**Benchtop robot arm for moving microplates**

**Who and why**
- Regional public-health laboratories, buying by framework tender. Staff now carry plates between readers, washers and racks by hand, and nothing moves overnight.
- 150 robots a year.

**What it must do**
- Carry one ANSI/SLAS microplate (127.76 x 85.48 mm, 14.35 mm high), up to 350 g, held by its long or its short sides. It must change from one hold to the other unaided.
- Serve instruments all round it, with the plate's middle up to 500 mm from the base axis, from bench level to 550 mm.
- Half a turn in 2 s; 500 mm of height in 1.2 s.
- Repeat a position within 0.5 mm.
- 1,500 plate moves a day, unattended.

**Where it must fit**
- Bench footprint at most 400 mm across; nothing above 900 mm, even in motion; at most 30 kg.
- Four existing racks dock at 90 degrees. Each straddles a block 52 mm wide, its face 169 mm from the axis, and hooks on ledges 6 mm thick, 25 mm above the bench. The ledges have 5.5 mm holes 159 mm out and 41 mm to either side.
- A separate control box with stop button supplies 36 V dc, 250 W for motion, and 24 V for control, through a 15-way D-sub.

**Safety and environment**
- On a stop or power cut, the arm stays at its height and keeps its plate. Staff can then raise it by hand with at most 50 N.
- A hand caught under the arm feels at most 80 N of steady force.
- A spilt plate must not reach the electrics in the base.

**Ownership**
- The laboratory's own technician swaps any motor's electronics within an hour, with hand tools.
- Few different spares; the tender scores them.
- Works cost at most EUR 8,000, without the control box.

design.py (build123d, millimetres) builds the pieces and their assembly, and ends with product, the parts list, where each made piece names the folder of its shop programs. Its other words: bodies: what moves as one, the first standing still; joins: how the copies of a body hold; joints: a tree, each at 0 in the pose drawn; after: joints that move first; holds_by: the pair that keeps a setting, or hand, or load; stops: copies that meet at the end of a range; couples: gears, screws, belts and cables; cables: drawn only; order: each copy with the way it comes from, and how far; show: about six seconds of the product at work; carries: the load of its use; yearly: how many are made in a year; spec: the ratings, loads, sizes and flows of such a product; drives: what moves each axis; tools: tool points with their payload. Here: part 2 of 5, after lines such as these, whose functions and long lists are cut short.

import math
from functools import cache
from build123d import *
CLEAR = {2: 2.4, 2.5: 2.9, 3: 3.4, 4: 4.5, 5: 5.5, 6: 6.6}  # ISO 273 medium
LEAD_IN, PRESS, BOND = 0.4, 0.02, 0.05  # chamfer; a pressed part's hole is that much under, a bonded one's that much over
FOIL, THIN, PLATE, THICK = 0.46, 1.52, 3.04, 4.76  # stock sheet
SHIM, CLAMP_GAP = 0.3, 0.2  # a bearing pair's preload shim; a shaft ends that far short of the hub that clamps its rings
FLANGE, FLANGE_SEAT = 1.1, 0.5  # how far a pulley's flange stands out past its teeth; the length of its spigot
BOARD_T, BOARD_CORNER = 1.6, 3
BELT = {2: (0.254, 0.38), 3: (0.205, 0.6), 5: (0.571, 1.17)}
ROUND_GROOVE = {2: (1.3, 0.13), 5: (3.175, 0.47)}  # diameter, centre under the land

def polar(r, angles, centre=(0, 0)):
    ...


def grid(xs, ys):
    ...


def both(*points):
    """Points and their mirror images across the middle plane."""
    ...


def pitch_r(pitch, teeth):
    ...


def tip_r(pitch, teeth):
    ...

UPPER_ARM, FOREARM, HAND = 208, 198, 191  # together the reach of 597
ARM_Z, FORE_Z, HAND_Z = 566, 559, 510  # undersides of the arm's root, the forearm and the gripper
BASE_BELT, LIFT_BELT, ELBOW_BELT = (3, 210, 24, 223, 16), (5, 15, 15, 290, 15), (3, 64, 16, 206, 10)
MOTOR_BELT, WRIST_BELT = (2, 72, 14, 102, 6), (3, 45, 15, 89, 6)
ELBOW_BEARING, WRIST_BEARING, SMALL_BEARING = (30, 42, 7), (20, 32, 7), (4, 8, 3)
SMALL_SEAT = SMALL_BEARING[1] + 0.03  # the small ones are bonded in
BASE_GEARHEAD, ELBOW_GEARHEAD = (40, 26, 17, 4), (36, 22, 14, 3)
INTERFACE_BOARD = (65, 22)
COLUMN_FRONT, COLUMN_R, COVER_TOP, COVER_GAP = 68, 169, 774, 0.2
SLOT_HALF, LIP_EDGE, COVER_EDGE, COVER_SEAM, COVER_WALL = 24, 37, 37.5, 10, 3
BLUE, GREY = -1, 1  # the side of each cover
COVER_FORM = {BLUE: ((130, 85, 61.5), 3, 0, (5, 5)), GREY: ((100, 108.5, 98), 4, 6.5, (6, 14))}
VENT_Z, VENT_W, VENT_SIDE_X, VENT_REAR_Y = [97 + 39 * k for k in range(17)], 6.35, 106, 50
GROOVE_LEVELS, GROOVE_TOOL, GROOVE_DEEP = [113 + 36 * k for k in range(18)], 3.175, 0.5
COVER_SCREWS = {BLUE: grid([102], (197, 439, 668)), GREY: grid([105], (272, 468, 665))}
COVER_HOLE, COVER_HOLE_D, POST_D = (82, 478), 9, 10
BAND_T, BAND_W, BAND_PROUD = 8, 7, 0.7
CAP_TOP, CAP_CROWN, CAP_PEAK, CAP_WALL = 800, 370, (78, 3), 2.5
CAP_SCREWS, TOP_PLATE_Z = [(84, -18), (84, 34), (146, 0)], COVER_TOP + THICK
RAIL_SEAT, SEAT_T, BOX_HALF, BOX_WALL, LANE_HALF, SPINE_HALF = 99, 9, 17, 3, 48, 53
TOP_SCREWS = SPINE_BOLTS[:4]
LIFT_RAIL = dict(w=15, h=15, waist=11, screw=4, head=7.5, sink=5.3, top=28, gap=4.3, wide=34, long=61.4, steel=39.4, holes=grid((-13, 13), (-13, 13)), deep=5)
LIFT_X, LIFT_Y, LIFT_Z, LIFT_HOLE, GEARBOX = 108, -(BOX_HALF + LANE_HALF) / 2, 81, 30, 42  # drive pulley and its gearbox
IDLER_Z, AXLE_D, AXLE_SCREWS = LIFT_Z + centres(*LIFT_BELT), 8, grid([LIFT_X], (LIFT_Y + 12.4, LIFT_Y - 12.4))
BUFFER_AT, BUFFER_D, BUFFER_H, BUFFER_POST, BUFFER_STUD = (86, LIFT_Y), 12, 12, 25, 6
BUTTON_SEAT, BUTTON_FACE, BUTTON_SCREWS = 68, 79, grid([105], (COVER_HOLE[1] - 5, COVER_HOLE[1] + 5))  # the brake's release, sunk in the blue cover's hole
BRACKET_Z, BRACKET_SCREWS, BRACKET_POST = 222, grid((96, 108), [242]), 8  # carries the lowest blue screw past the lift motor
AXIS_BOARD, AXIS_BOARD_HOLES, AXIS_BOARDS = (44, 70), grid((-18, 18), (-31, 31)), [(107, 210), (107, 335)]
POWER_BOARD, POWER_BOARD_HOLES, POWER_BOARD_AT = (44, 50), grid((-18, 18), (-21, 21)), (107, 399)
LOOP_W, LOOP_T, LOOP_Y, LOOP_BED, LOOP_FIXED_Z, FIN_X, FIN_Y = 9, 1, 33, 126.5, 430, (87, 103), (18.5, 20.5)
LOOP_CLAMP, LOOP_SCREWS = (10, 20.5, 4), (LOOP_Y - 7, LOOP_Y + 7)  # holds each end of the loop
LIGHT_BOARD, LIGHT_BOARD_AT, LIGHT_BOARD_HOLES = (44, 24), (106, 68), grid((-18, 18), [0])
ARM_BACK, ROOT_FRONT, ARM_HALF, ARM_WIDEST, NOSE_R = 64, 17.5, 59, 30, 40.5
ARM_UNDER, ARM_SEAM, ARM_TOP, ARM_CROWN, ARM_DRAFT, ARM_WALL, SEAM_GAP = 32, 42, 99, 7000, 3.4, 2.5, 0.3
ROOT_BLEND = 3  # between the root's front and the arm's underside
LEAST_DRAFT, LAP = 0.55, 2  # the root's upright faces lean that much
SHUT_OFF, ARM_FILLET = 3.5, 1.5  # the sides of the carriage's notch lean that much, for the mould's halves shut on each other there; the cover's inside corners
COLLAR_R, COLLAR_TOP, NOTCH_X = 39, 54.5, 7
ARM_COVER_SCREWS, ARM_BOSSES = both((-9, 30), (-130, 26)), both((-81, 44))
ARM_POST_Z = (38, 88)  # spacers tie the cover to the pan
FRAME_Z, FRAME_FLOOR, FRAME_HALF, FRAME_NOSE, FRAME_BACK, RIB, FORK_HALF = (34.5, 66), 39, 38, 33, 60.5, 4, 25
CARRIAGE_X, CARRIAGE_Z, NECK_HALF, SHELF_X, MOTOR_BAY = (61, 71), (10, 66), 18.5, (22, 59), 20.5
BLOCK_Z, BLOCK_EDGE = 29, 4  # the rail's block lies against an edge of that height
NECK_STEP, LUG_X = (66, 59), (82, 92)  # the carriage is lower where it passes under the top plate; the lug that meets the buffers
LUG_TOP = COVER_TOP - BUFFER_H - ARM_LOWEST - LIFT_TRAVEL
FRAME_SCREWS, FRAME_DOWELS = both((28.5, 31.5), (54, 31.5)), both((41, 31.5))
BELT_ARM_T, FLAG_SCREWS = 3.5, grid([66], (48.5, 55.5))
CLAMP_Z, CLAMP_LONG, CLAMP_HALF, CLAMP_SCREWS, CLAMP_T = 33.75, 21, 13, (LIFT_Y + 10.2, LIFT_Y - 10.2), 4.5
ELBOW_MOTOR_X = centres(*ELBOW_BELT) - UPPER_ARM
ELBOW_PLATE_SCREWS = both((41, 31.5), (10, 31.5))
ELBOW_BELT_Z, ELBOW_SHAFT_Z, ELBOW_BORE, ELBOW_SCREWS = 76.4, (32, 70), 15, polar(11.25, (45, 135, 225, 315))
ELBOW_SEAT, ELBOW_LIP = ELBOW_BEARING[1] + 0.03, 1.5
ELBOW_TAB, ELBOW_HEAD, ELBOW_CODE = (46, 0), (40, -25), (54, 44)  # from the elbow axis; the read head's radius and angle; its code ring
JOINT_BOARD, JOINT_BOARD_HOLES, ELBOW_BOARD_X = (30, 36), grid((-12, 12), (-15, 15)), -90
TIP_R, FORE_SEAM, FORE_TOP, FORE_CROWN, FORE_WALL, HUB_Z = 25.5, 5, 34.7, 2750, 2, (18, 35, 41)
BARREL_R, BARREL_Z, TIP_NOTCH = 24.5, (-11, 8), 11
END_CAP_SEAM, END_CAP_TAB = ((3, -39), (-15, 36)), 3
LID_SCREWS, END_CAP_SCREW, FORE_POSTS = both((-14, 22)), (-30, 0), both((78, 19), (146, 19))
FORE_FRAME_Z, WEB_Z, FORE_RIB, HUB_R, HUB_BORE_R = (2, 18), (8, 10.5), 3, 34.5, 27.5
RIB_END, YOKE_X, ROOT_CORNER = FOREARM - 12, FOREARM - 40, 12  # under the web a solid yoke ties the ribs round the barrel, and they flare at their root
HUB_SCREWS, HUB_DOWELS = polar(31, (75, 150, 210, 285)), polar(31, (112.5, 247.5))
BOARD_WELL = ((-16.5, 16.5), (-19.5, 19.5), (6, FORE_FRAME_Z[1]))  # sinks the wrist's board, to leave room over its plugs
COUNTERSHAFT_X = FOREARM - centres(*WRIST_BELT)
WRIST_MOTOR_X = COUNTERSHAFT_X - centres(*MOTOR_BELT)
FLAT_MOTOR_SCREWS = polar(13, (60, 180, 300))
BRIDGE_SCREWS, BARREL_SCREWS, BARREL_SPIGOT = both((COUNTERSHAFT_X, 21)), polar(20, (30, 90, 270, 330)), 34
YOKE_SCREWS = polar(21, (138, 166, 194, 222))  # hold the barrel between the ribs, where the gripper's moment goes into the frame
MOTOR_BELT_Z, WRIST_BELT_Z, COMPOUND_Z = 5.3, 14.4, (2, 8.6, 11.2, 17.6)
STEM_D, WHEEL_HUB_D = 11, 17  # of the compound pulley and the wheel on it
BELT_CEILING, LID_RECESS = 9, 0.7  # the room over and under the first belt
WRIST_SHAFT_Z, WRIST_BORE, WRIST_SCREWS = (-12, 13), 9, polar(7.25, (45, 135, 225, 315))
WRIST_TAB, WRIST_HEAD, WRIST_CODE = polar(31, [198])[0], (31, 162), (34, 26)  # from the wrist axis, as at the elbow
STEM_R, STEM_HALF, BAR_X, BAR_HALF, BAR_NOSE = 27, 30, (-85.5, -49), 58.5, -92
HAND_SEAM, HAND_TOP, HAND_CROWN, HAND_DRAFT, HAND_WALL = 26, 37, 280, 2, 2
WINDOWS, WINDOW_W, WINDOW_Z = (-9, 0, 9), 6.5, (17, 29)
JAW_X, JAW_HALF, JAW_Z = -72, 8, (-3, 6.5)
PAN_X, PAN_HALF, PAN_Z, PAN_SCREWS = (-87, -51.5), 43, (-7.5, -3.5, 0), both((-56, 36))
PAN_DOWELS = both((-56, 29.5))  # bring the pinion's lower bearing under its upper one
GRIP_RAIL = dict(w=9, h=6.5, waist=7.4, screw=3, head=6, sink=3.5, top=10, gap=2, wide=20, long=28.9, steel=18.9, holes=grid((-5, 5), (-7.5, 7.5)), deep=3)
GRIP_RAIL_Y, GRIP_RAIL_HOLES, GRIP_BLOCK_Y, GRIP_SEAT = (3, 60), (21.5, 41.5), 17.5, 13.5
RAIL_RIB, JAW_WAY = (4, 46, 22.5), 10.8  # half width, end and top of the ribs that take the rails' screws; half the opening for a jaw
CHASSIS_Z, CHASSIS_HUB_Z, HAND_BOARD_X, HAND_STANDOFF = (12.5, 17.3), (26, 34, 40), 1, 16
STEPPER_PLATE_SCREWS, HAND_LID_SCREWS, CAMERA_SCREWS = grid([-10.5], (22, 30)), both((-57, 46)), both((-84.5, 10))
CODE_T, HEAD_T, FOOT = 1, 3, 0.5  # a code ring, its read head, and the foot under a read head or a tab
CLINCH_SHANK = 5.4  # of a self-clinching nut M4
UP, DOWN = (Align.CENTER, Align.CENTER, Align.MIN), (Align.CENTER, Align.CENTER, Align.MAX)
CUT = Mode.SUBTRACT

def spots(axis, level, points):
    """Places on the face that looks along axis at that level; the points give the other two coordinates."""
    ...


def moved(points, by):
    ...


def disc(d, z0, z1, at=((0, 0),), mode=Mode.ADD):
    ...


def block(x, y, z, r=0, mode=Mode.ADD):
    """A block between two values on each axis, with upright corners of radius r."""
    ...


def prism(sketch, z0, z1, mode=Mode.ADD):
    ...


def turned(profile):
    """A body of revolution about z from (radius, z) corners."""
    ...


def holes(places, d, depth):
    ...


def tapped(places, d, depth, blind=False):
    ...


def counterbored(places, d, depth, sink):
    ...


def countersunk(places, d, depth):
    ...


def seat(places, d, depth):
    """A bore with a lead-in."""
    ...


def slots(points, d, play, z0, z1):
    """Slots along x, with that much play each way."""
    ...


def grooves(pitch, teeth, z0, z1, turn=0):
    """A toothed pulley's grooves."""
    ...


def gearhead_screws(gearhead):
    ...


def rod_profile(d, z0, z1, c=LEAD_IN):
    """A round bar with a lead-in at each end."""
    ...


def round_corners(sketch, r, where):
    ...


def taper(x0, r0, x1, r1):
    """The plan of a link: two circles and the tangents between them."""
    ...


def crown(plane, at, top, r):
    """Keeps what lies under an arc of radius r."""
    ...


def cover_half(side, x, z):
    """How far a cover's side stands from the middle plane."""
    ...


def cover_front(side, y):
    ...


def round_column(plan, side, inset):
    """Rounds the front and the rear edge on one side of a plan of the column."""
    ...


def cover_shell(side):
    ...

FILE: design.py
def make_blue_cover():
    off = GROOVE_TOOL / 2 - GROOVE_DEEP
    with BuildPart() as part:
        add(cover_shell(BLUE))
        holes(spots("-Y", -140, [COVER_HOLE]), COVER_HOLE_D, 100)
        with Locations(*[(0, 0, z) for z in GROOVE_LEVELS]):
            Torus(COLUMN_R + off, GROOVE_TOOL / 2, mode=CUT)
        with Locations(*[Location((cover_front(BLUE, 85) - off, -85, z), (90, COVER_FORM[BLUE][1], 0)) for z in GROOVE_LEVELS]):
            Cylinder(GROOVE_TOOL / 2, 110, mode=CUT)
    return part.part


def make_grey_cover():
    with BuildPart() as part:
        add(cover_shell(GREY))
        for plane, start in ((Plane.XZ.offset(-120), VENT_SIDE_X), (Plane.YZ.offset(130), VENT_REAR_Y + VENT_W / 2)):  # each vent wraps round the rear edge
            with BuildSketch(plane):
                with Locations(*grid([start + 40 - VENT_W / 2], VENT_Z)):
                    SlotOverall(80, VENT_W)
            extrude(amount=45, mode=CUT)
    return part.part


def post_size(side, k):
    """Length of a cover's post, and of the screw that passes through it."""
    long = BRACKET_POST if (side, k) == (BLUE, 0) else round(cover_half(side, *COVER_SCREWS[side][k]) - SPINE_HALF - 0.3)
    return long, max(n for n in (6, 8, 10, 12, 16, 20, 25, 30, 35, 40, 45, 50) if n <= long)


def post_foot(side, k):
    """How far from the middle plane a post stands."""
    return round(cover_half(side, *COVER_SCREWS[side][k]) - 0.7) - BRACKET_POST if (side, k) == (BLUE, 0) else SPINE_HALF


POST_THREAD = SPINE_HALF - LANE_HALF  # how far a post's screw goes on from there


def make_cover_post(side, k):
    long, screw = post_size(side, k)
    with BuildPart() as part:
        disc(POST_D, 0, long)
        counterbored(spots("+Z", long, [(0, 0)]), 4, long, long - screw + POST_THREAD)
    return part.part


def bent(points, t, r):
    """The section of a bent strip, t thick to the left of the points, with inside radius r."""
    ways = [(Vector(*b) - Vector(*a)).normalized() for a, b in zip(points, points[1:])]
    left = [Vector(-w.Y, w.X) for w in ways]
    other = [Vector(*p) + n * t for p, n in zip(points, [left[0], *[a + b for a, b in zip(left, left[1:])], left[-1]])]
    with BuildSketch() as section:
        Polygon(*points, *[(v.X, v.Y) for v in other[::-1]], align=None)
        for k, (a, b) in enumerate(zip(ways, ways[1:]), 1):
            corners = (Vector(*points[k]), other[k])
            for corner, radius in zip(corners[::-1] if a.cross(b).Z > 0 else corners, (r, r + t)):
                fillet(section.vertices().sort_by_distance(corner)[0], radius)
    return section.sketch


BRACKET_W, BRACKET_R, BRACKET_FACE = 24, 4.5, PLATE - post_foot(BLUE, 0)
BRACKET_PATH = [(-SPINE_HALF, BRACKET_SCREWS[0][1] + 8), (-SPINE_HALF, BRACKET_Z), (BRACKET_FACE, BRACKET_Z), (BRACKET_FACE, COVER_SCREWS[BLUE][0][1] - 8)][::-1]


def make_cover_bracket():
    x = COVER_SCREWS[BLUE][0][0]
    with BuildPart() as part:
        extrude(Plane.YZ.offset(x) * bent(BRACKET_PATH, PLATE, BRACKET_R), BRACKET_W / 2, both=True)
        holes(spots("-Y", -SPINE_HALF - PLATE, BRACKET_SCREWS), CLEAR[4], PLATE)
        holes(spots("+Y", BRACKET_FACE, COVER_SCREWS[BLUE][:1]), CLINCH_SHANK, PLATE)
    return part.part


BUTTON_W, BUTTON_R, BUTTON_HOLE = 20, 1.6, 8.2
BUTTON_PATH = [(BUTTON_SCREWS[0][0] + 7, -SPINE_HALF), (COVER_HOLE[0] + 13, -SPINE_HALF), (COVER_HOLE[0] + 13, -BUTTON_SEAT), (COVER_HOLE[0] - 7, -BUTTON_SEAT)]


def make_button_bracket():
    """Holds the brake's release on the spine, so that the blue cover comes off without a lead"""
    with BuildPart() as part:
        prism(bent(BUTTON_PATH, THIN, BUTTON_R), COVER_HOLE[1] - BUTTON_W / 2, COVER_HOLE[1] + BUTTON_W / 2)
        holes(spots("+Y", -SPINE_HALF, BUTTON_SCREWS), CLEAR[3], THIN)
        holes(spots("+Y", -BUTTON_SEAT, [COVER_HOLE]), BUTTON_HOLE, THIN)
    return part.part


def make_loop_clamp():
    """Squeezes the flat cable by a tenth; its channel flares at both ends, so that the cable meets no edge"""
    long, wide, high = LOOP_CLAMP
    with BuildPart() as part:
        block((-long / 2, long / 2), (-wide / 2, wide / 2), (0, high), 1.5)
        block((-long, long), (-LOOP_W / 2 - 0.2, LOOP_W / 2 + 0.2), (0, 0.9 * LOOP_T), mode=CUT)
        fillet([e for e in part.edges().filter_by(Axis.Y) if 0 < e.center().Z < LOOP_T], 2)
        holes(spots("+Z", high, loop_screws()), CLEAR[2.5], high)
    return part.part


def loop_screws():
    return [(0, y - LOOP_Y) for y in LOOP_SCREWS]


def make_top_plate():
    with BuildPart() as part:
        with BuildSketch():
            Polygon((76.5, -52), (140, -52), (156, -17), (156, 17), (132, 82), (80, 82), (76.5, 52), align=None)
            fillet(vertices(), 3)
            with Locations((LIFT_X, LIFT_Y)):
                RectangleRounded(31, 19.4, 2, mode=CUT)
            with Locations(LIGHT_BOARD_AT):
                RectangleRounded(20, 12, 2, mode=CUT)
        extrude(amount=THICK)
        holes(spots("+Z", THICK, TOP_SCREWS), CLEAR[4], THICK)
        holes(spots("+Z", THICK, AXLE_SCREWS), 3.2, THICK)
        tapped(spots("+Z", THICK, CAP_SCREWS + moved(LIGHT_BOARD_HOLES, LIGHT_BOARD_AT)), 3, THICK)
        tapped(spots("+Z", THICK, [BUFFER_AT]), 4, THICK)
    return part.part


AXLE_LONG, AXLE_END = LANE_HALF - BOX_HALF - 0.8, -BOX_HALF - 0.4
AXLE_PROFILE = rod_profile(AXLE_D - 0.02, 0, AXLE_LONG)  # the idler's bearings slide on, and are bonded


def make_idler_axle():
    """Hangs between the walls of the belt's lane on two screws, which draw it up to tighten the belt"""
    with BuildPart() as part:
        turned(AXLE_PROFILE)
        tapped(spots("+Y", AXLE_D / 2, [(0, AXLE_END - y) for _, y in AXLE_SCREWS]), 3, AXLE_D)
    return part.part


@cache
def top_plan(inset):
    """The column's outline at its top."""
    half = lambda side, x: side * (cover_half(side, x, COVER_TOP) - inset)
    front = lambda side, y: (cover_front(side, y) + inset, y)
    with BuildSketch() as plan:
        Polygon(front(BLUE, half(BLUE, 70)), (200, half(BLUE, 200)), (200, half(GREY, 200)), front(GREY, half(GREY, 73 + inset)),
                (COLUMN_FRONT + inset, 28), (COLUMN_FRONT + inset, -28), align=None)
        with Locations(Rot(0, 0, 180)):
            Circle(COLUMN_R - inset, mode=Mode.INTERSECT)
        for side in COVER_FORM:
            round_column(plan, side, inset)
    return plan.sketch


def make_light_band():
    with BuildPart() as part:
        prism(top_plan(-BAND_PROUD), 0, BAND_T)
        prism(top_plan(BAND_W - BAND_PROUD), 0, BAND_T, CUT)
    return part.part


def cap_body(inset, low):
    with BuildPart() as part:
        prism(top_plan(inset and BAND_W + 1.5), low, CAP_TOP + 1)
        with Locations(Location((*CAP_PEAK, CAP_TOP - CAP_CROWN), (90, 0, -90))):
            Sphere(CAP_CROWN - inset, mode=Mode.INTERSECT)
    return part.part


def make_cap():
    rim, plate = COVER_TOP + BAND_T, TOP_PLATE_Z
    with BuildPart() as part:
        add(cap_body(0, rim))
        fillet(part.faces().filter_by(GeomType.SPHERE)[0].edges(), 1)
        prism(top_plan(BAND_W - BAND_PROUD + 0.3), rim - 2, rim)  # locates the light band
        add(cap_body(CAP_WALL, rim - 3), mode=CUT)
        for x, y in CAP_SCREWS:
            disc(10, plate, CAP_TOP - math.dist((x, y), CAP_PEAK) ** 2 / (2 * CAP_CROWN) - CAP_WALL / 2, [(x, y)])
        counterbored(spots("+Z", CAP_TOP, CAP_SCREWS), 3, CAP_TOP - plate, CAP_TOP - plate - 8)
    return part.part


def make_board(size, points=(), hole=0):
    with BuildPart() as part:
        with BuildSketch():
            RectangleRounded(*size, BOARD_CORNER)
            if points:
                with Locations(*points):
                    Circle(hole / 2, mode=CUT)
        extrude(amount=BOARD_T)
    return part.part


def make_interface_board():
    return make_board(INTERFACE_BOARD)


def make_axis_board():
    return make_board(AXIS_BOARD, AXIS_BOARD_HOLES, 3.2)


def make_power_board():
    return make_board(POWER_BOARD, POWER_BOARD_HOLES, 3.2)


def make_joint_board():
    return make_board(JOINT_BOARD, JOINT_BOARD_HOLES, 2.7)


def make_light_board():
    return make_board(LIGHT_BOARD, LIGHT_BOARD_HOLES, 3.2)


# ---------------------------------------------------------------- carriage and upper arm
def motor_bay():
    with BuildSketch() as plan:
        with Locations((ELBOW_MOTOR_X - 50, 0)):
            SlotCenterToCenter(100, 2 * MOTOR_BAY)
    return plan.sketch


def block_screws():
    return [(y, BLOCK_Z + z) for z, y in LIFT_RAIL["holes"]]


BELT_BACK = LIFT_X - pitch_r(*LIFT_BELT[:2]) - BELT[5][1]  # the back of the lift belt's front run
BELT_LAND = LIFT_X - tip_r(*LIFT_BELT[:2])
BELT_ARM_Y = -NECK_HALF - BELT_ARM_T


def make_carriage():
    """One piece from the arm's shelf to the lift belt: a web reaches past the block to the buffers' lug, which carries the clamp's pad"""
    (front, back), face, edge, far = SHELF_X, CARRIAGE_X[1], -LIFT_RAIL["wide"] / 2, LIFT_Y - CLAMP_HALF
    clamp_z = (CLAMP_Z - CLAMP_LONG / 2, CLAMP_Z + CLAMP_LONG / 2)
    with BuildPart() as part:
        with BuildSketch(Plane.XY.offset(CARRIAGE_Z[0])) as shelf:
            Polygon((front, -FRAME_HALF), (back, -FRAME_HALF), (back, BELT_ARM_Y), (face, BELT_ARM_Y), (face, NECK_HALF), (back, NECK_HALF),
                    (back, FRAME_HALF), (front, FRAME_HALF), align=None)
            round_corners(shelf, 6.5, lambda v: v.X == back and abs(v.Y) < FRAME_HALF)
            round_corners(shelf, 2, lambda v: abs(v.Y) == FRAME_HALF)
            add(motor_bay(), mode=CUT)
        extrude(amount=FRAME_Z[0] - CARRIAGE_Z[0])
        block(CARRIAGE_X, (BELT_ARM_Y, NECK_HALF), CARRIAGE_Z)
        block((NECK_STEP[0], face), (BELT_ARM_Y, NECK_HALF), (NECK_STEP[1], CARRIAGE_Z[1]), mode=CUT)
        with BuildSketch() as plan:
            Polygon((face, edge), (face, BELT_ARM_Y), (LUG_X[0], BELT_ARM_Y), (LUG_X[0], far), (LUG_X[1], far), (LUG_X[1], -NECK_HALF),
                    (face + BLOCK_EDGE, -NECK_HALF), (face + BLOCK_EDGE, edge), align=None)
            round_corners(plan, 6.5, lambda v: (v.X, v.Y) == (LUG_X[0], BELT_ARM_Y))
        prism(plan.sketch, CARRIAGE_Z[0], LUG_TOP)
        block((LUG_X[1], BELT_LAND), (far, -NECK_HALF), clamp_z)
        block((BELT_BACK, BELT_LAND), (LIFT_Y - 8, LIFT_Y + 8), clamp_z, mode=CUT)  # the clamp seats beside the belt
        tapped(spots("+X", BELT_LAND, grid(CLAMP_SCREWS, [CLAMP_Z])), 3, 6.5, blind=True)
        counterbored(spots("-X", 45, block_screws()), 4, face - 45, face - 45 - 6)
        tapped(spots("+Z", FRAME_Z[0], FRAME_SCREWS), 5, 12, blind=True)
        holes(spots("+Z", FRAME_Z[0], FRAME_DOWELS), 4 - PRESS, 8)
        tapped(spots("+Y", NECK_HALF, FLAG_SCREWS), 3, 7, blind=True)
    return part.part


CLAMP_GROOVES, CLAMP_GROOVE_HALF, CLAMP_BEVEL = [5 * k - 7.5 for k in range(4)], 7.6, 2


def make_belt_clamp():
    """Takes four teeth of the lift belt."""
    d, under = ROUND_GROOVE[5]
    with BuildPart() as part:
        block((-CLAMP_LONG / 2, CLAMP_LONG / 2), (-CLAMP_HALF, CLAMP_HALF), (-CLAMP_T, 0))
        chamfer(part.edges().filter_by(Axis.Y).group_by(Axis.Z)[0], CLAMP_BEVEL)  # clears the pulleys' flanges while a buffer gives
        with BuildSketch(Plane.XZ):
            with Locations(*grid(CLAMP_GROOVES, [1 - under])):
                SlotCenterToCenter(2, d, rotation=90)
        extrude(amount=CLAMP_GROOVE_HALF, both=True, mode=CUT)
        with Locations(*[(x, y, -under) for x, y in both(*grid(CLAMP_GROOVES, [CLAMP_GROOVE_HALF]))]):
            Sphere(d / 2, mode=CUT)
            Cylinder(d / 2, 1, align=UP, mode=CUT)
        holes(spots("+Z", 0, [(0, y - LIFT_Y) for y in CLAMP_SCREWS]), 3.2, CLAMP_T)
    return part.part


FLAG_X, FLAG_Z, FLAG_R, FLAG_TAB_Z = 83, (45, NECK_STEP[1]), 1.6, 24
FLAG_PATH = [(CARRIAGE_X[0] + 1, NECK_HALF), (FLAG_X, NECK_HALF), (FLAG_X, LANE_HALF - 3), (102, LANE_HALF - 3)]
LOOP_MOVING_Z = FLAG_TAB_Z + LOOP_CLAMP[0] / 2


def make_lift_flag():
    """Passes the lift's home sensor, and carries the moving end of the cable's loop on a tab"""
    with BuildPart() as part:
        prism(bent(FLAG_PATH, THIN, FLAG_R), *FLAG_Z)
        block((FLAG_X - THIN, FLAG_X), (LOOP_Y - LOOP_CLAMP[1] / 2, LOOP_Y + LOOP_CLAMP[1] / 2), (FLAG_TAB_Z, FLAG_Z[0]))
        holes(spots("+Y", NECK_HALF + THIN, FLAG_SCREWS), CLEAR[3], THIN)
        holes(spots("+X", FLAG_X, grid(LOOP_SCREWS, [LOOP_MOVING_Z])), CLEAR[2.5], THIN)
    return part.part


def make_arm_frame():
    low, high = FRAME_Z
    elbow = [(-UPPER_ARM, 0)]
    with BuildPart() as part:
        prism(taper(-UPPER_ARM, FRAME_NOSE, 0, FRAME_HALF), low, high)
        block((0, FRAME_BACK), (-FRAME_HALF, FRAME_HALF), FRAME_Z)
        disc(2 * COLLAR_R, low, COLLAR_TOP, elbow)  # the bright collar under the cover's nose
        with BuildSketch() as pocket:
            Polygon((52 - UPPER_ARM, 0), (52 - UPPER_ARM, -FRAME_NOSE + RIB - 1), (2, RIB - FRAME_HALF), (2, -FORK_HALF), (FRAME_BACK + 5, -FORK_HALF), (FRAME_BACK + 5, 0), align=None)
            mirror(about=Plane.XZ)
            round_corners(pocket, 5, lambda v: abs(v.Y) > FORK_HALF + 1)
        prism(pocket.sketch, FRAME_FLOOR, high, CUT)
        with BuildSketch(Plane.XY.offset(low)):
            with Locations((ELBOW_MOTOR_X + 20, 0)):
                SlotCenterToCenter(56, 2 * MOTOR_BAY)
        extrude(amount=high - low, mode=CUT)
        seat(spots("+Z", high, elbow), ELBOW_SEAT, high - low - ELBOW_LIP)  # one bore for both bearings, which are bonded in
        disc(ELBOW_BEARING[1] - 3, low, high, elbow, CUT)
        counterbored(spots("+Z", high, FRAME_SCREWS), 5, high - low, high - low - 15)
        holes(spots("-Z", low, FRAME_DOWELS), 4 + PRESS, 8)
        tapped(spots("+Z", high, ELBOW_PLATE_SCREWS + moved([ELBOW_TAB], elbow[0])), 3, 7, blind=True)
        tapped(spots("+Z", high, polar(ELBOW_HEAD[0], ELBOW_HEAD[1:], elbow[0])), 2, 5, blind=True)
        tapped(spots("+Z", FRAME_FLOOR, ARM_COVER_SCREWS), 3, FRAME_FLOOR - low)
        tapped(spots("+Z", FRAME_FLOOR, moved(JOINT_BOARD_HOLES, (ELBOW_BOARD_X, 0))), 2.5, FRAME_FLOOR - low)
    return part.part


def make_elbow_motor_plate():
    with BuildPart() as part:
        with BuildSketch() as plan:  # ears leave the frame's screws free
            Polygon((-36, -36.5), (-24, -36.5), (-18, -25), (-5.5, -25), (-5.5, -36.5), (7.5, -36.5), (7.5, -25), (18, -25), (18, 0), (-36, 0), align=None)
            mirror(about=Plane.XZ)
            round_corners(plan, 2, lambda v: abs(v.Y) > 1)
        extrude(amount=PLATE)
        disc(ELBOW_GEARHEAD[1] + 0.2, 0, PLATE, mode=CUT)
        countersunk(spots("+Z", PLATE, gearhead_screws(ELBOW_GEARHEAD)), ELBOW_GEARHEAD[3], PLATE)
        slots(moved(ELBOW_PLATE_SCREWS, (-ELBOW_MOTOR_X, 0)), CLEAR[3], 1.5, 0, PLATE)
    return part.part


def arm_plan(inset, rise=0):
    """The upper arm's outline, that far from its seam: a round nose, and flanks that bow out to the root."""
    run = UPPER_ARM + ARM_WIDEST
    flank = (run ** 2 + ARM_HALF ** 2 - NOSE_R ** 2) / (2 * (ARM_HALF - NOSE_R))
    a, back = math.asin(run / (flank - NOSE_R)), ARM_BACK - inset - rise * math.tan(math.radians(LEAST_DRAFT))
    inset += rise * math.tan(math.radians(ARM_DRAFT))
    p = (-UPPER_ARM - (NOSE_R - inset) * math.sin(a), (NOSE_R - inset) * math.cos(a))
    q = (back, ARM_HALF - flank + math.sqrt((flank - inset) ** 2 - (back - ARM_WIDEST) ** 2))
    with BuildSketch() as plan:
        with BuildLine():
            RadiusArc(p, q, flank - inset)
            Line(q, (q[0], -q[1]))
            RadiusArc((q[0], -q[1]), (p[0], -p[1]), flank - inset)
            ThreePointArc((p[0], -p[1]), (inset - UPPER_ARM - NOSE_R, 0), p)
        make_face()
    return plan.sketch


def arm_loft(inset, z, mode=Mode.ADD):
    """The arm from its seam to z, with draft."""
    loft([Pos(0, 0, ARM_SEAM) * arm_plan(inset), Pos(0, 0, z) * arm_plan(inset, abs(z - ARM_SEAM))], ruled=True, mode=mode)


@cache
def arm_upper_body(inset):
    with BuildPart() as part:
        arm_loft(inset, ARM_TOP + 2)
        crown(Plane.XZ, ARM_WIDEST, ARM_TOP - inset, ARM_CROWN - inset)
        if inset:
            fillet([e for e in part.edges() if e.center().Z > ARM_SEAM + 1 and (e.center().X > ARM_BACK - 5 or e in part.faces().sort_by(Axis.Z)[-1].edges())], ARM_FILLET)
        else:
            fillet([e for e in part.faces().sort_by(Axis.Z)[-1].edges() if e.center().X < ARM_BACK - 5], ARM_FILLET + ARM_WALL)
    return part.part


@cache
def arm_lower_body(inset):
    step, lean = ROOT_FRONT + inset, ARM_UNDER * math.tan(math.radians(LEAST_DRAFT))
    with BuildPart() as part:
        arm_loft(inset, inset)
        with BuildSketch(Plane.XZ) as side:
            Polygon((-300, -1), (step, -1), (step - lean, ARM_UNDER + inset), (-300, ARM_UNDER + inset), align=None)
            round_corners(side, ROOT_BLEND + inset, lambda v: v.X > 0 and v.Y > 0)
        extrude(amount=80, both=True, mode=CUT)
        corners = [e for e in part.edges() if e.center().Z < ARM_SEAM - 1 and (abs(e.center().Y) > 20 or e.center().Z < inset + 0.1)]
        fillet([e for e in corners if inset or e.center().X < ARM_BACK - 5], ARM_WALL / 2 if inset else 2)
    return part.part


NOTCH_Z = (CARRIAGE_Z[0] - 0.5, CARRIAGE_Z[1] + 0.5)


def carriage_notch():
    """Seen from the column: it widens from both ends to the seam."""
    half = SLOT_HALF + 0.5
    mouth = half + (ARM_SEAM - NOTCH_Z[0]) * math.tan(math.radians(SHUT_OFF))
    with BuildSketch(Plane.YZ.offset(ARM_BACK - 6)) as notch:
        Polygon((half, NOTCH_Z[0]), (mouth, ARM_SEAM), (half, NOTCH_Z[1]), (-half, NOTCH_Z[1]), (-mouth, ARM_SEAM), (-half, NOTCH_Z[0]), align=None)
    return notch.sketch


def arm_openings():
    """The notch in which the collar shows, and the one for the carriage."""
    disc(2 * COLLAR_R + 1.4, 0, COLLAR_TOP + 0.5, [(-UPPER_ARM, 0)], CUT)
    block((-300, NOTCH_X - UPPER_ARM), (-60, 60), (0, COLLAR_TOP + 0.5), mode=CUT)
    extrude(carriage_notch(), 7, mode=CUT)


def boss(points, d, z0, z1, mode=Mode.ADD):
    """Drafted posts or pins that grow from d at z0 toward z1."""
    with Locations(*spots("+Z" if z1 > z0 else "-Z", z0, points)):
        Cone(d / 2, d / 2 + abs(z1 - z0) * math.tan(math.radians(LEAST_DRAFT)), abs(z1 - z0), align=UP, mode=mode)


def make_arm_cover():
    low, roof = ARM_POST_Z[1], ARM_TOP - ARM_WALL - (ARM_BOSSES[0][0] - ARM_WIDEST) ** 2 / (2 * ARM_CROWN)
    with BuildPart() as part:
        add(arm_upper_body(0))
        add(arm_upper_body(ARM_WALL), mode=CUT)
        block((-300, 100), (-80, 80), (0, ARM_SEAM + SEAM_GAP), mode=CUT)
        arm_loft(ARM_WALL / 2 - 0.1, ARM_SEAM + LAP + SEAM_GAP, CUT)  # laps over the pan's tongue
        boss(ARM_BOSSES, 7, low, roof + 1)
        holes(spots("-Z", low, ARM_BOSSES), 4, roof - low + 0.3)
        arm_openings()
    return part.part


def make_arm_pan():
    with BuildPart() as part:
        add(arm_lower_body(0))
        add(arm_lower_body(ARM_WALL), mode=CUT)
        prism(arm_plan(ARM_WALL / 2 + 0.2) - arm_plan(ARM_WALL), ARM_SEAM, ARM_SEAM + LAP)  # a tongue locates the cover
        boss(ARM_BOSSES, 7.6, ARM_POST_Z[0], ARM_UNDER + 1)
        countersunk(spots("-Z", ARM_UNDER, ARM_COVER_SCREWS + ARM_BOSSES), 3, 6)
        arm_openings()
    return part.part


# ---------------------------------------------------------------- elbow and wrist joints
def journal(bearing):
    """The radius of a shaft: k5 where a small inner ring is pressed on, g5 where a joint's rings slide on and are clamped."""
    return bearing[0] / 2 + (-0.005 if bearing[0] > 6 else 0.003)


def land(bearing):
    """The diameter of a shoulder that touches the inner ring only."""
    return bearing[0] + 3.6


def shaft_profile(bearing, bore, span):
    r, b, long, c = journal(bearing), (bore + BOND) / 2, span[1] - span[0], LEAD_IN
    return [(b, c), (b + c, 0), (r - c, 0), (r, c), (r, long - c), (r - c, long), (b + c, long), (b, long - c)]


def hollow_shaft(bearing, bore, span, points, screw):
    with BuildPart() as part:
        turned(shaft_profile(bearing, bore, span))
        tapped(spots("-Z", 0, points) + spots("+Z", span[1] - span[0], points), screw, 2.4 * screw, blind=True)
    return part.part


def make_elbow_shaft():
    return hollow_shaft(ELBOW_BEARING, ELBOW_BORE, ELBOW_SHAFT_Z, ELBOW_SCREWS, 3)


def make_wrist_shaft():
    return hollow_shaft(WRIST_BEARING, WRIST_BORE, WRIST_SHAFT_Z, WRIST_SCREWS, 2.5)


def tube_profile(inner, outer, long, c=LEAD_IN):
    return [(inner, 0), (outer - c, 0), (outer, c), (outer, long - c), (outer - c, long), (inner, long)]


WRIST_BEARING_Z = (BARREL_Z[0] + 2, WEB_Z[1] - WRIST_BEARING[2])
# Between a joint's two bearings; a shim makes up the length of the inner sleeve, and so sets the preload
ELBOW_SPAN, WRIST_SPAN = FRAME_Z[1] - FRAME_Z[0] - ELBOW_LIP - 2 * ELBOW_BEARING[2], WRIST_BEARING_Z[1] - WRIST_BEARING_Z[0] - WRIST_BEARING[2]
SPACER_PROFILE = tube_profile(ELBOW_BEARING[1] / 2 - 1.75, ELBOW_BEARING[1] / 2 - 0.05, ELBOW_SPAN)
ELBOW_SLEEVE_PROFILE, WRIST_SLEEVE_PROFILE = [tube_profile(bearing[0] / 2 + 0.05, land(bearing) / 2, span - SHIM, 0.2) for bearing, span in ((ELBOW_BEARING, ELBOW_SPAN), (WRIST_BEARING, WRIST_SPAN))]


def make_elbow_spacer():
    """Stands between the outer rings."""
    with BuildPart() as part:
        turned(SPACER_PROFILE)
    return part.part


def make_elbow_sleeve():
    """Stands between the inner rings."""
    with BuildPart() as part:
        turned(ELBOW_SLEEVE_PROFILE)
    return part.part


def make_wrist_sleeve():
    """Stands between the inner rings."""
    with BuildPart() as part:
        turned(WRIST_SLEEVE_PROFILE)
    return part.part


# Each joint's pulley: its teeth from and to, the spigots of its flanges, and the seat of its screws
ELBOW_TEETH_Z, ELBOW_SPIGOT_D, ELBOW_WEB_Z = (ELBOW_BELT_Z - 5.3, ELBOW_BELT_Z + 5.3), 56, ELBOW_SHAFT_Z[1] + 5
WRIST_TEETH_Z, WRIST_SPIGOT_D, WRIST_WEB_Z = (WRIST_BELT_Z - 3.1, WRIST_BELT_Z + 3.2), 37, WRIST_SHAFT_Z[1] + 2

ELBOW_CODE_Z, WRIST_CODE_Z = ELBOW_TEETH_Z[0] - FLANGE_SEAT - CODE_T, WRIST_TEETH_Z[1] + FLANGE_SEAT - CODE_T


def rim_profile(belt, span, spigot):
    """A pulley's rim, from below; the flanges are pieces of their own, so that the hob runs out."""
    (low, high), r, tip = span, spigot / 2, tip_r(*belt[:2])
    return [(r, low - FLANGE_SEAT), (r, low), (tip, low), (tip, high), (r, high), (r, high + FLANGE_SEAT)]


def hub_profile(bearing, bore, web, end, foot):
    """From the seat of the screws down the bore and over the shaft's end, to the face that bears on the upper inner ring."""
    r, c = bearing[0] / 2 + 0.015, LEAD_IN
    return [(bore / 2, web), (bore / 2, end), (r, end), (r, foot + c), (r + c, foot), (land(bearing) / 2, foot)]


ELBOW_PULLEY_PROFILE = [*hub_profile(ELBOW_BEARING, ELBOW_BORE + 1, ELBOW_WEB_Z, ELBOW_SHAFT_Z[1] + CLAMP_GAP, FRAME_Z[1]),
                        (land(ELBOW_BEARING) / 2, ELBOW_CODE_Z), ((ELBOW_CODE[1] - BOND) / 2, ELBOW_CODE_Z), ((ELBOW_CODE[1] - BOND) / 2, ELBOW_CODE_Z + CODE_T),
                        *rim_profile(ELBOW_BELT, ELBOW_TEETH_Z, ELBOW_SPIGOT_D), (23, ELBOW_TEETH_Z[1] + FLANGE_SEAT), (23, ELBOW_WEB_Z)]
WRIST_PULLEY_PROFILE = [*hub_profile(WRIST_BEARING, WRIST_BORE + 0.6, WRIST_WEB_Z, WRIST_SHAFT_Z[1], WEB_Z[1]), (land(WRIST_BEARING) / 2, WRIST_TEETH_Z[0] - FLANGE_SEAT),
                        *rim_profile(WRIST_BELT, WRIST_TEETH_Z, WRIST_SPIGOT_D), ((WRIST_CODE[0] + BOND) / 2, WRIST_CODE_Z + CODE_T), ((WRIST_CODE[0] + BOND) / 2, WRIST_CODE_Z),
                        (10.5, WRIST_CODE_Z), (10.5, WRIST_WEB_Z)]


def make_elbow_pulley():
    with BuildPart() as part:
        turned(ELBOW_PULLEY_PROFILE)
        grooves(*ELBOW_BELT[:2], *ELBOW_TEETH_Z)
        holes(spots("+Z", ELBOW_WEB_Z, ELBOW_SCREWS), CLEAR[3], ELBOW_WEB_Z - ELBOW_SHAFT_Z[1])
    return part.part


def make_wrist_pulley():
    with BuildPart() as part:
        turned(WRIST_PULLEY_PROFILE)
        grooves(*WRIST_BELT[:2], *WRIST_TEETH_Z)
        holes(spots("+Z", WRIST_WEB_Z, WRIST_SCREWS), CLEAR[2.5], WRIST_WEB_Z - WRIST_SHAFT_Z[1])
    return part.part


def pulley_flange(belt, spigot):
    with BuildPart() as part:
        disc(round(2 * (tip_r(*belt[:2]) + FLANGE)), 0, FOIL)
        disc(spigot + 0.2, 0, FOIL, mode=CUT)
    return part.part


def make_elbow_flange():
    return pulley_flange(ELBOW_BELT, ELBOW_SPIGOT_D)


def make_wrist_flange():
    return pulley_flange(WRIST_BELT, WRIST_SPIGOT_D)


def compound_profile():
    """A pinion on a stem that is under its root, and is ground to r6 for the wheel's H7 bore; a bearing sits in each end, the lower one short of its shoulder."""
    (low, _, shoulder, high), stem, tip = COMPOUND_Z, (STEM_D + PRESS) / 2, tip_r(WRIST_BELT[0], WRIST_BELT[2])
    r, wide, c = SMALL_SEAT / 2, SMALL_BEARING[2], 0.3
    return [(r + c, low), (stem - c, low), (stem, low + c), (stem, shoulder), (tip, shoulder), (tip, high), (r + c, high), (r, high - c), (r, high - wide),
            (3.5, high - wide), (3.5, low + 2 * wide + CLAMP_GAP), (r, low + 2 * wide + CLAMP_GAP), (r, low + c)]


def make_compound_pulley():
    with BuildPart() as part:
        turned(compound_profile())
        grooves(WRIST_BELT[0], WRIST_BELT[2], *COMPOUND_Z[2:])
    return part.part


STUD_Z = (COMPOUND_Z[0] + SMALL_BEARING[2], COMPOUND_Z[-1], FORE_FRAME_Z[1], FORE_FRAME_Z[1] + THICK)
STUD_THREAD, JOURNAL = (2, 5.5), journal(SMALL_BEARING)
STUD_END, STUD_R = STUD_Z[0] + CLAMP_GAP, SMALL_BEARING[0] / 2 - 0.005  # g5: the inner rings slide on, and the screw clamps them on their sleeve
STUD_PROFILE = [(0, STUD_END), (STUD_R - 0.2, STUD_END), (STUD_R, STUD_END + 0.2), (STUD_R, STUD_Z[1]), (2.6, STUD_Z[1]), (2.6, STUD_Z[2]),
                (JOURNAL, STUD_Z[2]), (JOURNAL, STUD_Z[3] - 0.3), (JOURNAL - 0.3, STUD_Z[3]), (0, STUD_Z[3])]
STUD_SLEEVE_PROFILE = tube_profile(SMALL_BEARING[0] / 2 + 0.05, 2.9, STUD_Z[1] - STUD_Z[0] - 2 * SMALL_BEARING[2], 0.3)


def make_countershaft_stud():
    with BuildPart() as part:
        turned(STUD_PROFILE)
        tapped(spots("-Z", STUD_END, [(0, 0)]), *STUD_THREAD, blind=True)
    return part.part


def make_stud_sleeve():
    """Stands between the inner rings."""
    with BuildPart() as part:
        turned(STUD_SLEEVE_PROFILE)
    return part.part


def make_countershaft_bridge():
    with BuildPart() as part:
        block((-8, 8), (-26, 26), (0, THICK), 3)
        slots(moved(BRIDGE_SCREWS, (-COUNTERSHAFT_X, 0)), CLEAR[3], 1.5, 0, THICK)
        disc(4 - PRESS, 0, THICK, mode=CUT)
    return part.part


# ---------------------------------------------------------------- forearm
HUB_BOSS = FRAME_Z[0] + ELBOW_LIP + ARM_Z - FORE_Z  # bears on the lower inner ring
HUB_SEAT, HUB_CEILING = ELBOW_SHAFT_Z[0] + ARM_Z - FORE_Z, 33
HUB_PROFILE = [(HUB_BORE_R, HUB_Z[0]), (HUB_R - LEAD_IN, HUB_Z[0]), (HUB_R, HUB_Z[0] + LEAD_IN), (HUB_R, HUB_Z[1]), (COLLAR_R, HUB_Z[1]),
               (COLLAR_R, HUB_Z[2] - 1), (COLLAR_R - 0.5, HUB_Z[2] - 0.5), (16.8, HUB_Z[2] - 0.5), (16.8, HUB_BOSS), (15.015 + LEAD_IN, HUB_BOSS),
               (15.015, HUB_BOSS - LEAD_IN), (15.015, HUB_SEAT), (8, HUB_SEAT), (8, HUB_CEILING), (HUB_BORE_R, HUB_CEILING)]
HUB_NOTCH = (22, 30)  # half width and top of the cables' way out


def make_elbow_collar():
    with BuildPart() as part:
        turned(HUB_PROFILE)
        block((0, 40), (-HUB_NOTCH[0], HUB_NOTCH[0]), (HUB_Z[0], HUB_NOTCH[1]), mode=CUT)
        holes(spots("-Z", HUB_CEILING, ELBOW_SCREWS), CLEAR[3], HUB_SEAT - HUB_CEILING)
        tapped(spots("-Z", HUB_Z[0], HUB_SCREWS), 3, 8, blind=True)
        holes(spots("-Z", HUB_Z[0], HUB_DOWELS), 3 + PRESS, 5.5)
    return part.part


BARREL_BORE = (WRIST_BEARING[1] + 0.03) / 2  # the outer rings are bonded in
BARREL_NECK = (BARREL_SPIGOT - 0.02) / 2  # goes up through the frame's web, so that the barrel alone holds both bearings
BARREL_PROFILE = [(BARREL_BORE + LEAD_IN, BARREL_Z[0]), (BARREL_R - 0.5, BARREL_Z[0]), (BARREL_R, BARREL_Z[0] + 0.5), (BARREL_R, BARREL_Z[1]), (BARREL_NECK, BARREL_Z[1]),
                  (BARREL_NECK, WEB_Z[1] - 0.2), (BARREL_NECK - 0.2, WEB_Z[1]), (BARREL_BORE + 0.3, WEB_Z[1]), (BARREL_BORE, WEB_Z[1] - 0.3),
                  (BARREL_BORE, WRIST_BEARING_Z[1]), (14.5, WRIST_BEARING_Z[1]), (14.5, WRIST_BEARING_Z[0] + WRIST_BEARING[2]),
                  (BARREL_BORE, WRIST_BEARING_Z[0] + WRIST_BEARING[2]), (BARREL_BORE, BARREL_Z[0] + LEAD_IN)]


def make_wrist_barrel():
    with BuildPart() as part:
        turned(BARREL_PROFILE)
        for d, places in ((2, BARREL_SCREWS), (3, YOKE_SCREWS)):
            tapped(spots("+Z", BARREL_Z[1], places), d, 6.5, blind=True)
    return part.part


def fore_plan(inset):
    return taper(0, COLLAR_R - inset, FOREARM, TIP_R - inset)


def fore_bay(start, lobes, end=FOREARM, root=3.3):
    """The room between the frame's ribs, less a lobe round each screw."""
    with BuildSketch() as plan:
        Polygon((start, -fore_half(start)), (end, -fore_half(end)), (end, fore_half(end)), (start, fore_half(start)), align=None)
        with Locations(*[(x, y + math.copysign(8, y)) for x, y in lobes]):
            SlotCenterToCenter(16, 7, rotation=90, mode=CUT)
        round_corners(plan, 3.3, lambda v: start + 0.1 < v.X < FOREARM - 1 and abs(abs(v.Y) - fore_half(v.X)) < 0.1)
        round_corners(plan, root, lambda v: v.X < start + 0.1)
    return plan.sketch


def fore_half(x):
    """Half the width between the frame's ribs."""
    a = math.asin((COLLAR_R - TIP_R) / FOREARM)
    return (COLLAR_R - FORE_WALL - 0.4 - FORE_RIB) / math.cos(a) - x * math.tan(a)


def make_fore_frame():
    low, high = FORE_FRAME_Z
    wrist = (FOREARM, 0)
    tab, head = moved([WRIST_TAB], wrist), polar(WRIST_HEAD[0], WRIST_HEAD[1:], wrist)
    with BuildPart() as part:
        prism(fore_plan(FORE_WALL + 0.4), low, high)
        block((-40, END_CAP_SCREW[0] - 3.2), (-20, 20), FORE_FRAME_Z, mode=CUT)
        block((-45, END_CAP_SCREW[0] + 4.5), (-7, 7), (low, low + END_CAP_TAB), 3.5, CUT)  # takes the end cap's tab
        prism(fore_bay(33, FORE_POSTS, YOKE_X, ROOT_CORNER), low, WEB_Z[0], CUT)
        prism(fore_bay(33, FORE_POSTS[:2], COUNTERSHAFT_X + 26, ROOT_CORNER), low, BELT_CEILING, CUT)
        disc(2 * BARREL_R + 0.8, low, WEB_Z[0], [wrist], CUT)
        block((RIB_END, FOREARM + 30), (-40, 40), (low, WEB_Z[0]), mode=CUT)
        prism(fore_bay(22, FORE_POSTS + BRIDGE_SCREWS), WEB_Z[1], high, CUT)
        disc(2 * HUB_BORE_R, WEB_Z[1], high, mode=CUT)
        block((RIB_END, FOREARM + 30), (-40, 40), (WEB_Z[1], high), mode=CUT)
        block(*BOARD_WELL, 3.3, CUT)
        disc(7, WEB_Z[1], high, tab + head)
        slots([(WRIST_MOTOR_X, 0)], 13, 1, *WEB_Z)
        slots(moved(FLAT_MOTOR_SCREWS, (WRIST_MOTOR_X, 0)), CLEAR[3], 1, *WEB_Z)
        disc(WHEEL_HUB_D + 4, *WEB_Z, [(COUNTERSHAFT_X, 0)], CUT)
        seat(spots("-Z", WEB_Z[0], [wrist]), BARREL_SPIGOT + 0.02, WEB_Z[1] - WEB_Z[0])
        countersunk(spots("+Z", WEB_Z[1], moved(BARREL_SCREWS, wrist)), 2, WEB_Z[1] - WEB_Z[0])
        countersunk(spots("+Z", WEB_Z[1], moved(YOKE_SCREWS, wrist)), 3, WEB_Z[1] - WEB_Z[0])
        counterbored(spots("-Z", low, HUB_SCREWS), 3, high - low, 6)
        holes(spots("+Z", high, FORE_POSTS), CLEAR[2.5], high - low)
        holes(spots("+Z", high, HUB_DOWELS), 3 - PRESS, 5.5)
        tapped(spots("+Z", WEB_Z[1], LID_SCREWS + JOINT_BOARD_HOLES), 2.5, WEB_Z[1] - low)
        tapped(spots("-Z", low + END_CAP_TAB, [END_CAP_SCREW]), 2.5, 6, blind=True)
        tapped(spots("+Z", high, BRIDGE_SCREWS), 3, 6, blind=True)
        tapped(spots("+Z", high, tab), 2.5, 6, blind=True)
        tapped(spots("+Z", high, head), 2, 5, blind=True)
    return part.part


@cache
def fore_body(inset):
    with BuildPart() as part:
        prism(fore_plan(inset), inset, FORE_TOP + 1)
        crown(Plane.XZ, -COLLAR_R, FORE_TOP - inset, FORE_CROWN - inset)
        fillet(part.faces().sort_by(Axis.Z)[-1].edges(), 4 - inset)
        if not inset:
            fillet(part.faces().sort_by(Axis.Z)[0].edges(), 3)
    return part.part


@cache
def fore_shell():
    with BuildPart() as part:
        add(fore_body(0))
        disc(2 * COLLAR_R - 0.2, FORE_SEAM + 10, FORE_TOP)  # the drum that meets the collar
        add(fore_body(FORE_WALL), mode=CUT)
        disc(2 * HUB_R + 0.8, FORE_SEAM, FORE_TOP + 1, mode=CUT)
        disc(2 * BARREL_R + 0.8, -1, BARREL_Z[1] + 0.3, [(FOREARM, 0)], CUT)
        block((FOREARM - TIP_NOTCH, FOREARM + 30), (-40, 40), (-1, BARREL_Z[1] + 0.3), mode=CUT)
    return part.part


def end_cap_side(gap):
    """All that lies behind the end cap's seam."""
    (x0, y0), (x1, y1) = END_CAP_SEAM
    x = lambda y: x0 + (x1 - x0) * (y - y0) / (y1 - y0) + gap
    with BuildSketch() as plan:
        Polygon((-60, -50), (x(-50), -50), (x(50), 50), (-60, 50), align=None)
    return plan.sketch


def make_fore_cover():
    with BuildPart() as part:
        add(fore_shell())
        block((-50, 250), (-50, 50), (-1, FORE_SEAM + SEAM_GAP), mode=CUT)
        prism(end_cap_side(SEAM_GAP), 0, 50, CUT)
        for x, y in FORE_POSTS:
            disc(7, FORE_FRAME_Z[1], FORE_TOP - (x + COLLAR_R) ** 2 / (2 * FORE_CROWN) - 1.2, [(x, y)])
        holes(spots("-Z", FORE_FRAME_Z[1], FORE_POSTS), 3.5, 8)
    return part.part


def make_fore_end_cap():
    x, low = END_CAP_SCREW[0], FORE_FRAME_Z[0]
    with BuildPart() as part:
        add(fore_shell())
        block((-50, 250), (-50, 50), (-1, FORE_SEAM + SEAM_GAP), mode=CUT)
        prism(end_cap_side(0), 0, 50, Mode.INTERSECT)
        block((x - 6.2, x + 4), (-6, 6), (low, low + END_CAP_TAB), 2)  # the lid's last screw passes through this tab
        block((x - 6.2, x - 3.5), (-6, 6), (low, 10))
        block((x - 7.5, x - 3.5), (-8, 8), (FORE_SEAM + SEAM_GAP, 14))
        holes(spots("-Z", low, [END_CAP_SCREW]), CLEAR[2.5], END_CAP_TAB)
    return part.part


def make_fore_lid():
    with BuildPart() as part:
        add(fore_shell())
        block((-50, 250), (-50, 50), (FORE_SEAM, 50), mode=CUT)
        prism(taper(WRIST_MOTOR_X, 7, COUNTERSHAFT_X, 25.5), FORE_WALL - LID_RECESS, FORE_WALL, CUT)  # room under the first belt
        countersunk(spots("-Z", 0, [*LID_SCREWS, END_CAP_SCREW, *FORE_POSTS]), 2.5, FORE_WALL)
    return part.part


# ---------------------------------------------------------------- gripper
def hand_plan(inset):
    """A round stem and a cross bar with a bowed front."""
    i, (front, back) = inset, BAR_X
    with BuildSketch() as plan:
        with BuildLine():
            Polyline((0, STEM_R - i), (back - i, STEM_HALF - i), (back - i, BAR_HALF - i), (front + i, BAR_HALF - i))
            ThreePointArc((front + i, BAR_HALF - i), (BAR_NOSE + i, 0), (front + i, i - BAR_HALF))
            Polyline((front + i, i - BAR_HALF), (back - i, i - BAR_HALF), (back - i, i - STEM_HALF), (0, i - STEM_R))
            ThreePointArc((0, i - STEM_R), (STEM_R - i, 0), (0, STEM_R - i))
        make_face()
        round_corners(plan, 4.6 - i, lambda v: abs(v.Y) > 50)
        round_corners(plan, 8 + i, lambda v: v.X < -10 and abs(v.Y) < STEM_HALF + 1)
    return plan.sketch


def hand_body(inset, z):
    """The gripper from its seam to z, with draft."""
    lean = HAND_DRAFT * abs(z - HAND_SEAM) / HAND_SEAM
    with BuildPart() as part:
        loft([Pos(0, 0, HAND_SEAM) * hand_plan(inset), Pos(0, 0, z) * hand_plan(inset + lean)], ruled=True)
        if z > HAND_SEAM:
            crown(Plane.YZ, 0, HAND_TOP - inset, HAND_CROWN - inset)
        if not inset:
            fillet(part.faces().sort_by(Axis.Z)[-1 if z > HAND_SEAM else 0].edges(), 2)
    return part.part


def camera_windows():
    with BuildSketch(Plane.YZ.offset(BAR_NOSE - 1)) as cut:
        with Locations(*grid(WINDOWS, [sum(WINDOW_Z) / 2])):
            RectangleRounded(WINDOW_W, WINDOW_Z[1] - WINDOW_Z[0], 1.2)
    extrude(cut.sketch, 5.5, mode=CUT)


def hand_board_holes():
    return moved(JOINT_BOARD_HOLES, (HAND_BOARD_X, 0))


HAND_BOARD_Z = CHASSIS_HUB_Z[0] - HAND_STANDOFF - BOARD_T


def make_hand_housing():
    with BuildPart() as part:
        add(hand_body(0, 0))
        add(hand_body(HAND_WALL, 1.5), mode=CUT)
        block((JAW_X - 12, JAW_X + 12), (-PAN_HALF - 3, PAN_HALF + 3), (-1, 2), mode=CUT)
        for side in (1, -1):  # the jaws' ways out, which also pass the ends of block and rail
            for half, top in ((JAW_WAY, GRIP_SEAT - GRIP_RAIL["gap"]), (GRIP_RAIL["w"] / 2 + 0.4, GRIP_SEAT)):
                block((JAW_X - half, JAW_X + half), (side * PAN_HALF, side * 70), (-1, top + 0.4), mode=CUT)
        with Locations(Location((BAR_NOSE - 4.2, 0, WINDOW_Z[0] - 2), (0, -4.4, 0))):  # the flat under the windows
            Box(12, 28, 20, align=DOWN, mode=CUT)
        camera_windows()
        disc(6, 1, HAND_BOARD_Z, hand_board_holes()[2:])
        countersunk(spots("-Z", 0, hand_board_holes()[2:]), 2.5, HAND_BOARD_Z)
        disc(6, 1, CHASSIS_Z[0], PAN_SCREWS)
        holes(spots("-Z", 0, PAN_SCREWS + PAN_DOWELS), CLEAR[3], CHASSIS_Z[0])
    return part.part


def make_hand_lid():
    with BuildPart() as part:
        add(hand_body(0, HAND_TOP + 1))
        add(hand_body(HAND_WALL, HAND_TOP + 1), mode=CUT)
        block((-100, 40), (-70, 70), (0, HAND_SEAM + SEAM_GAP), mode=CUT)
        disc(land(WRIST_BEARING) + 1, HAND_SEAM, HAND_TOP + 1, mode=CUT)
        camera_windows()
        disc(7, CHASSIS_Z[1], HAND_TOP - 5, HAND_LID_SCREWS)
        holes(spots("-Z", CHASSIS_Z[1], HAND_LID_SCREWS), 3.5, 6)
    return part.part
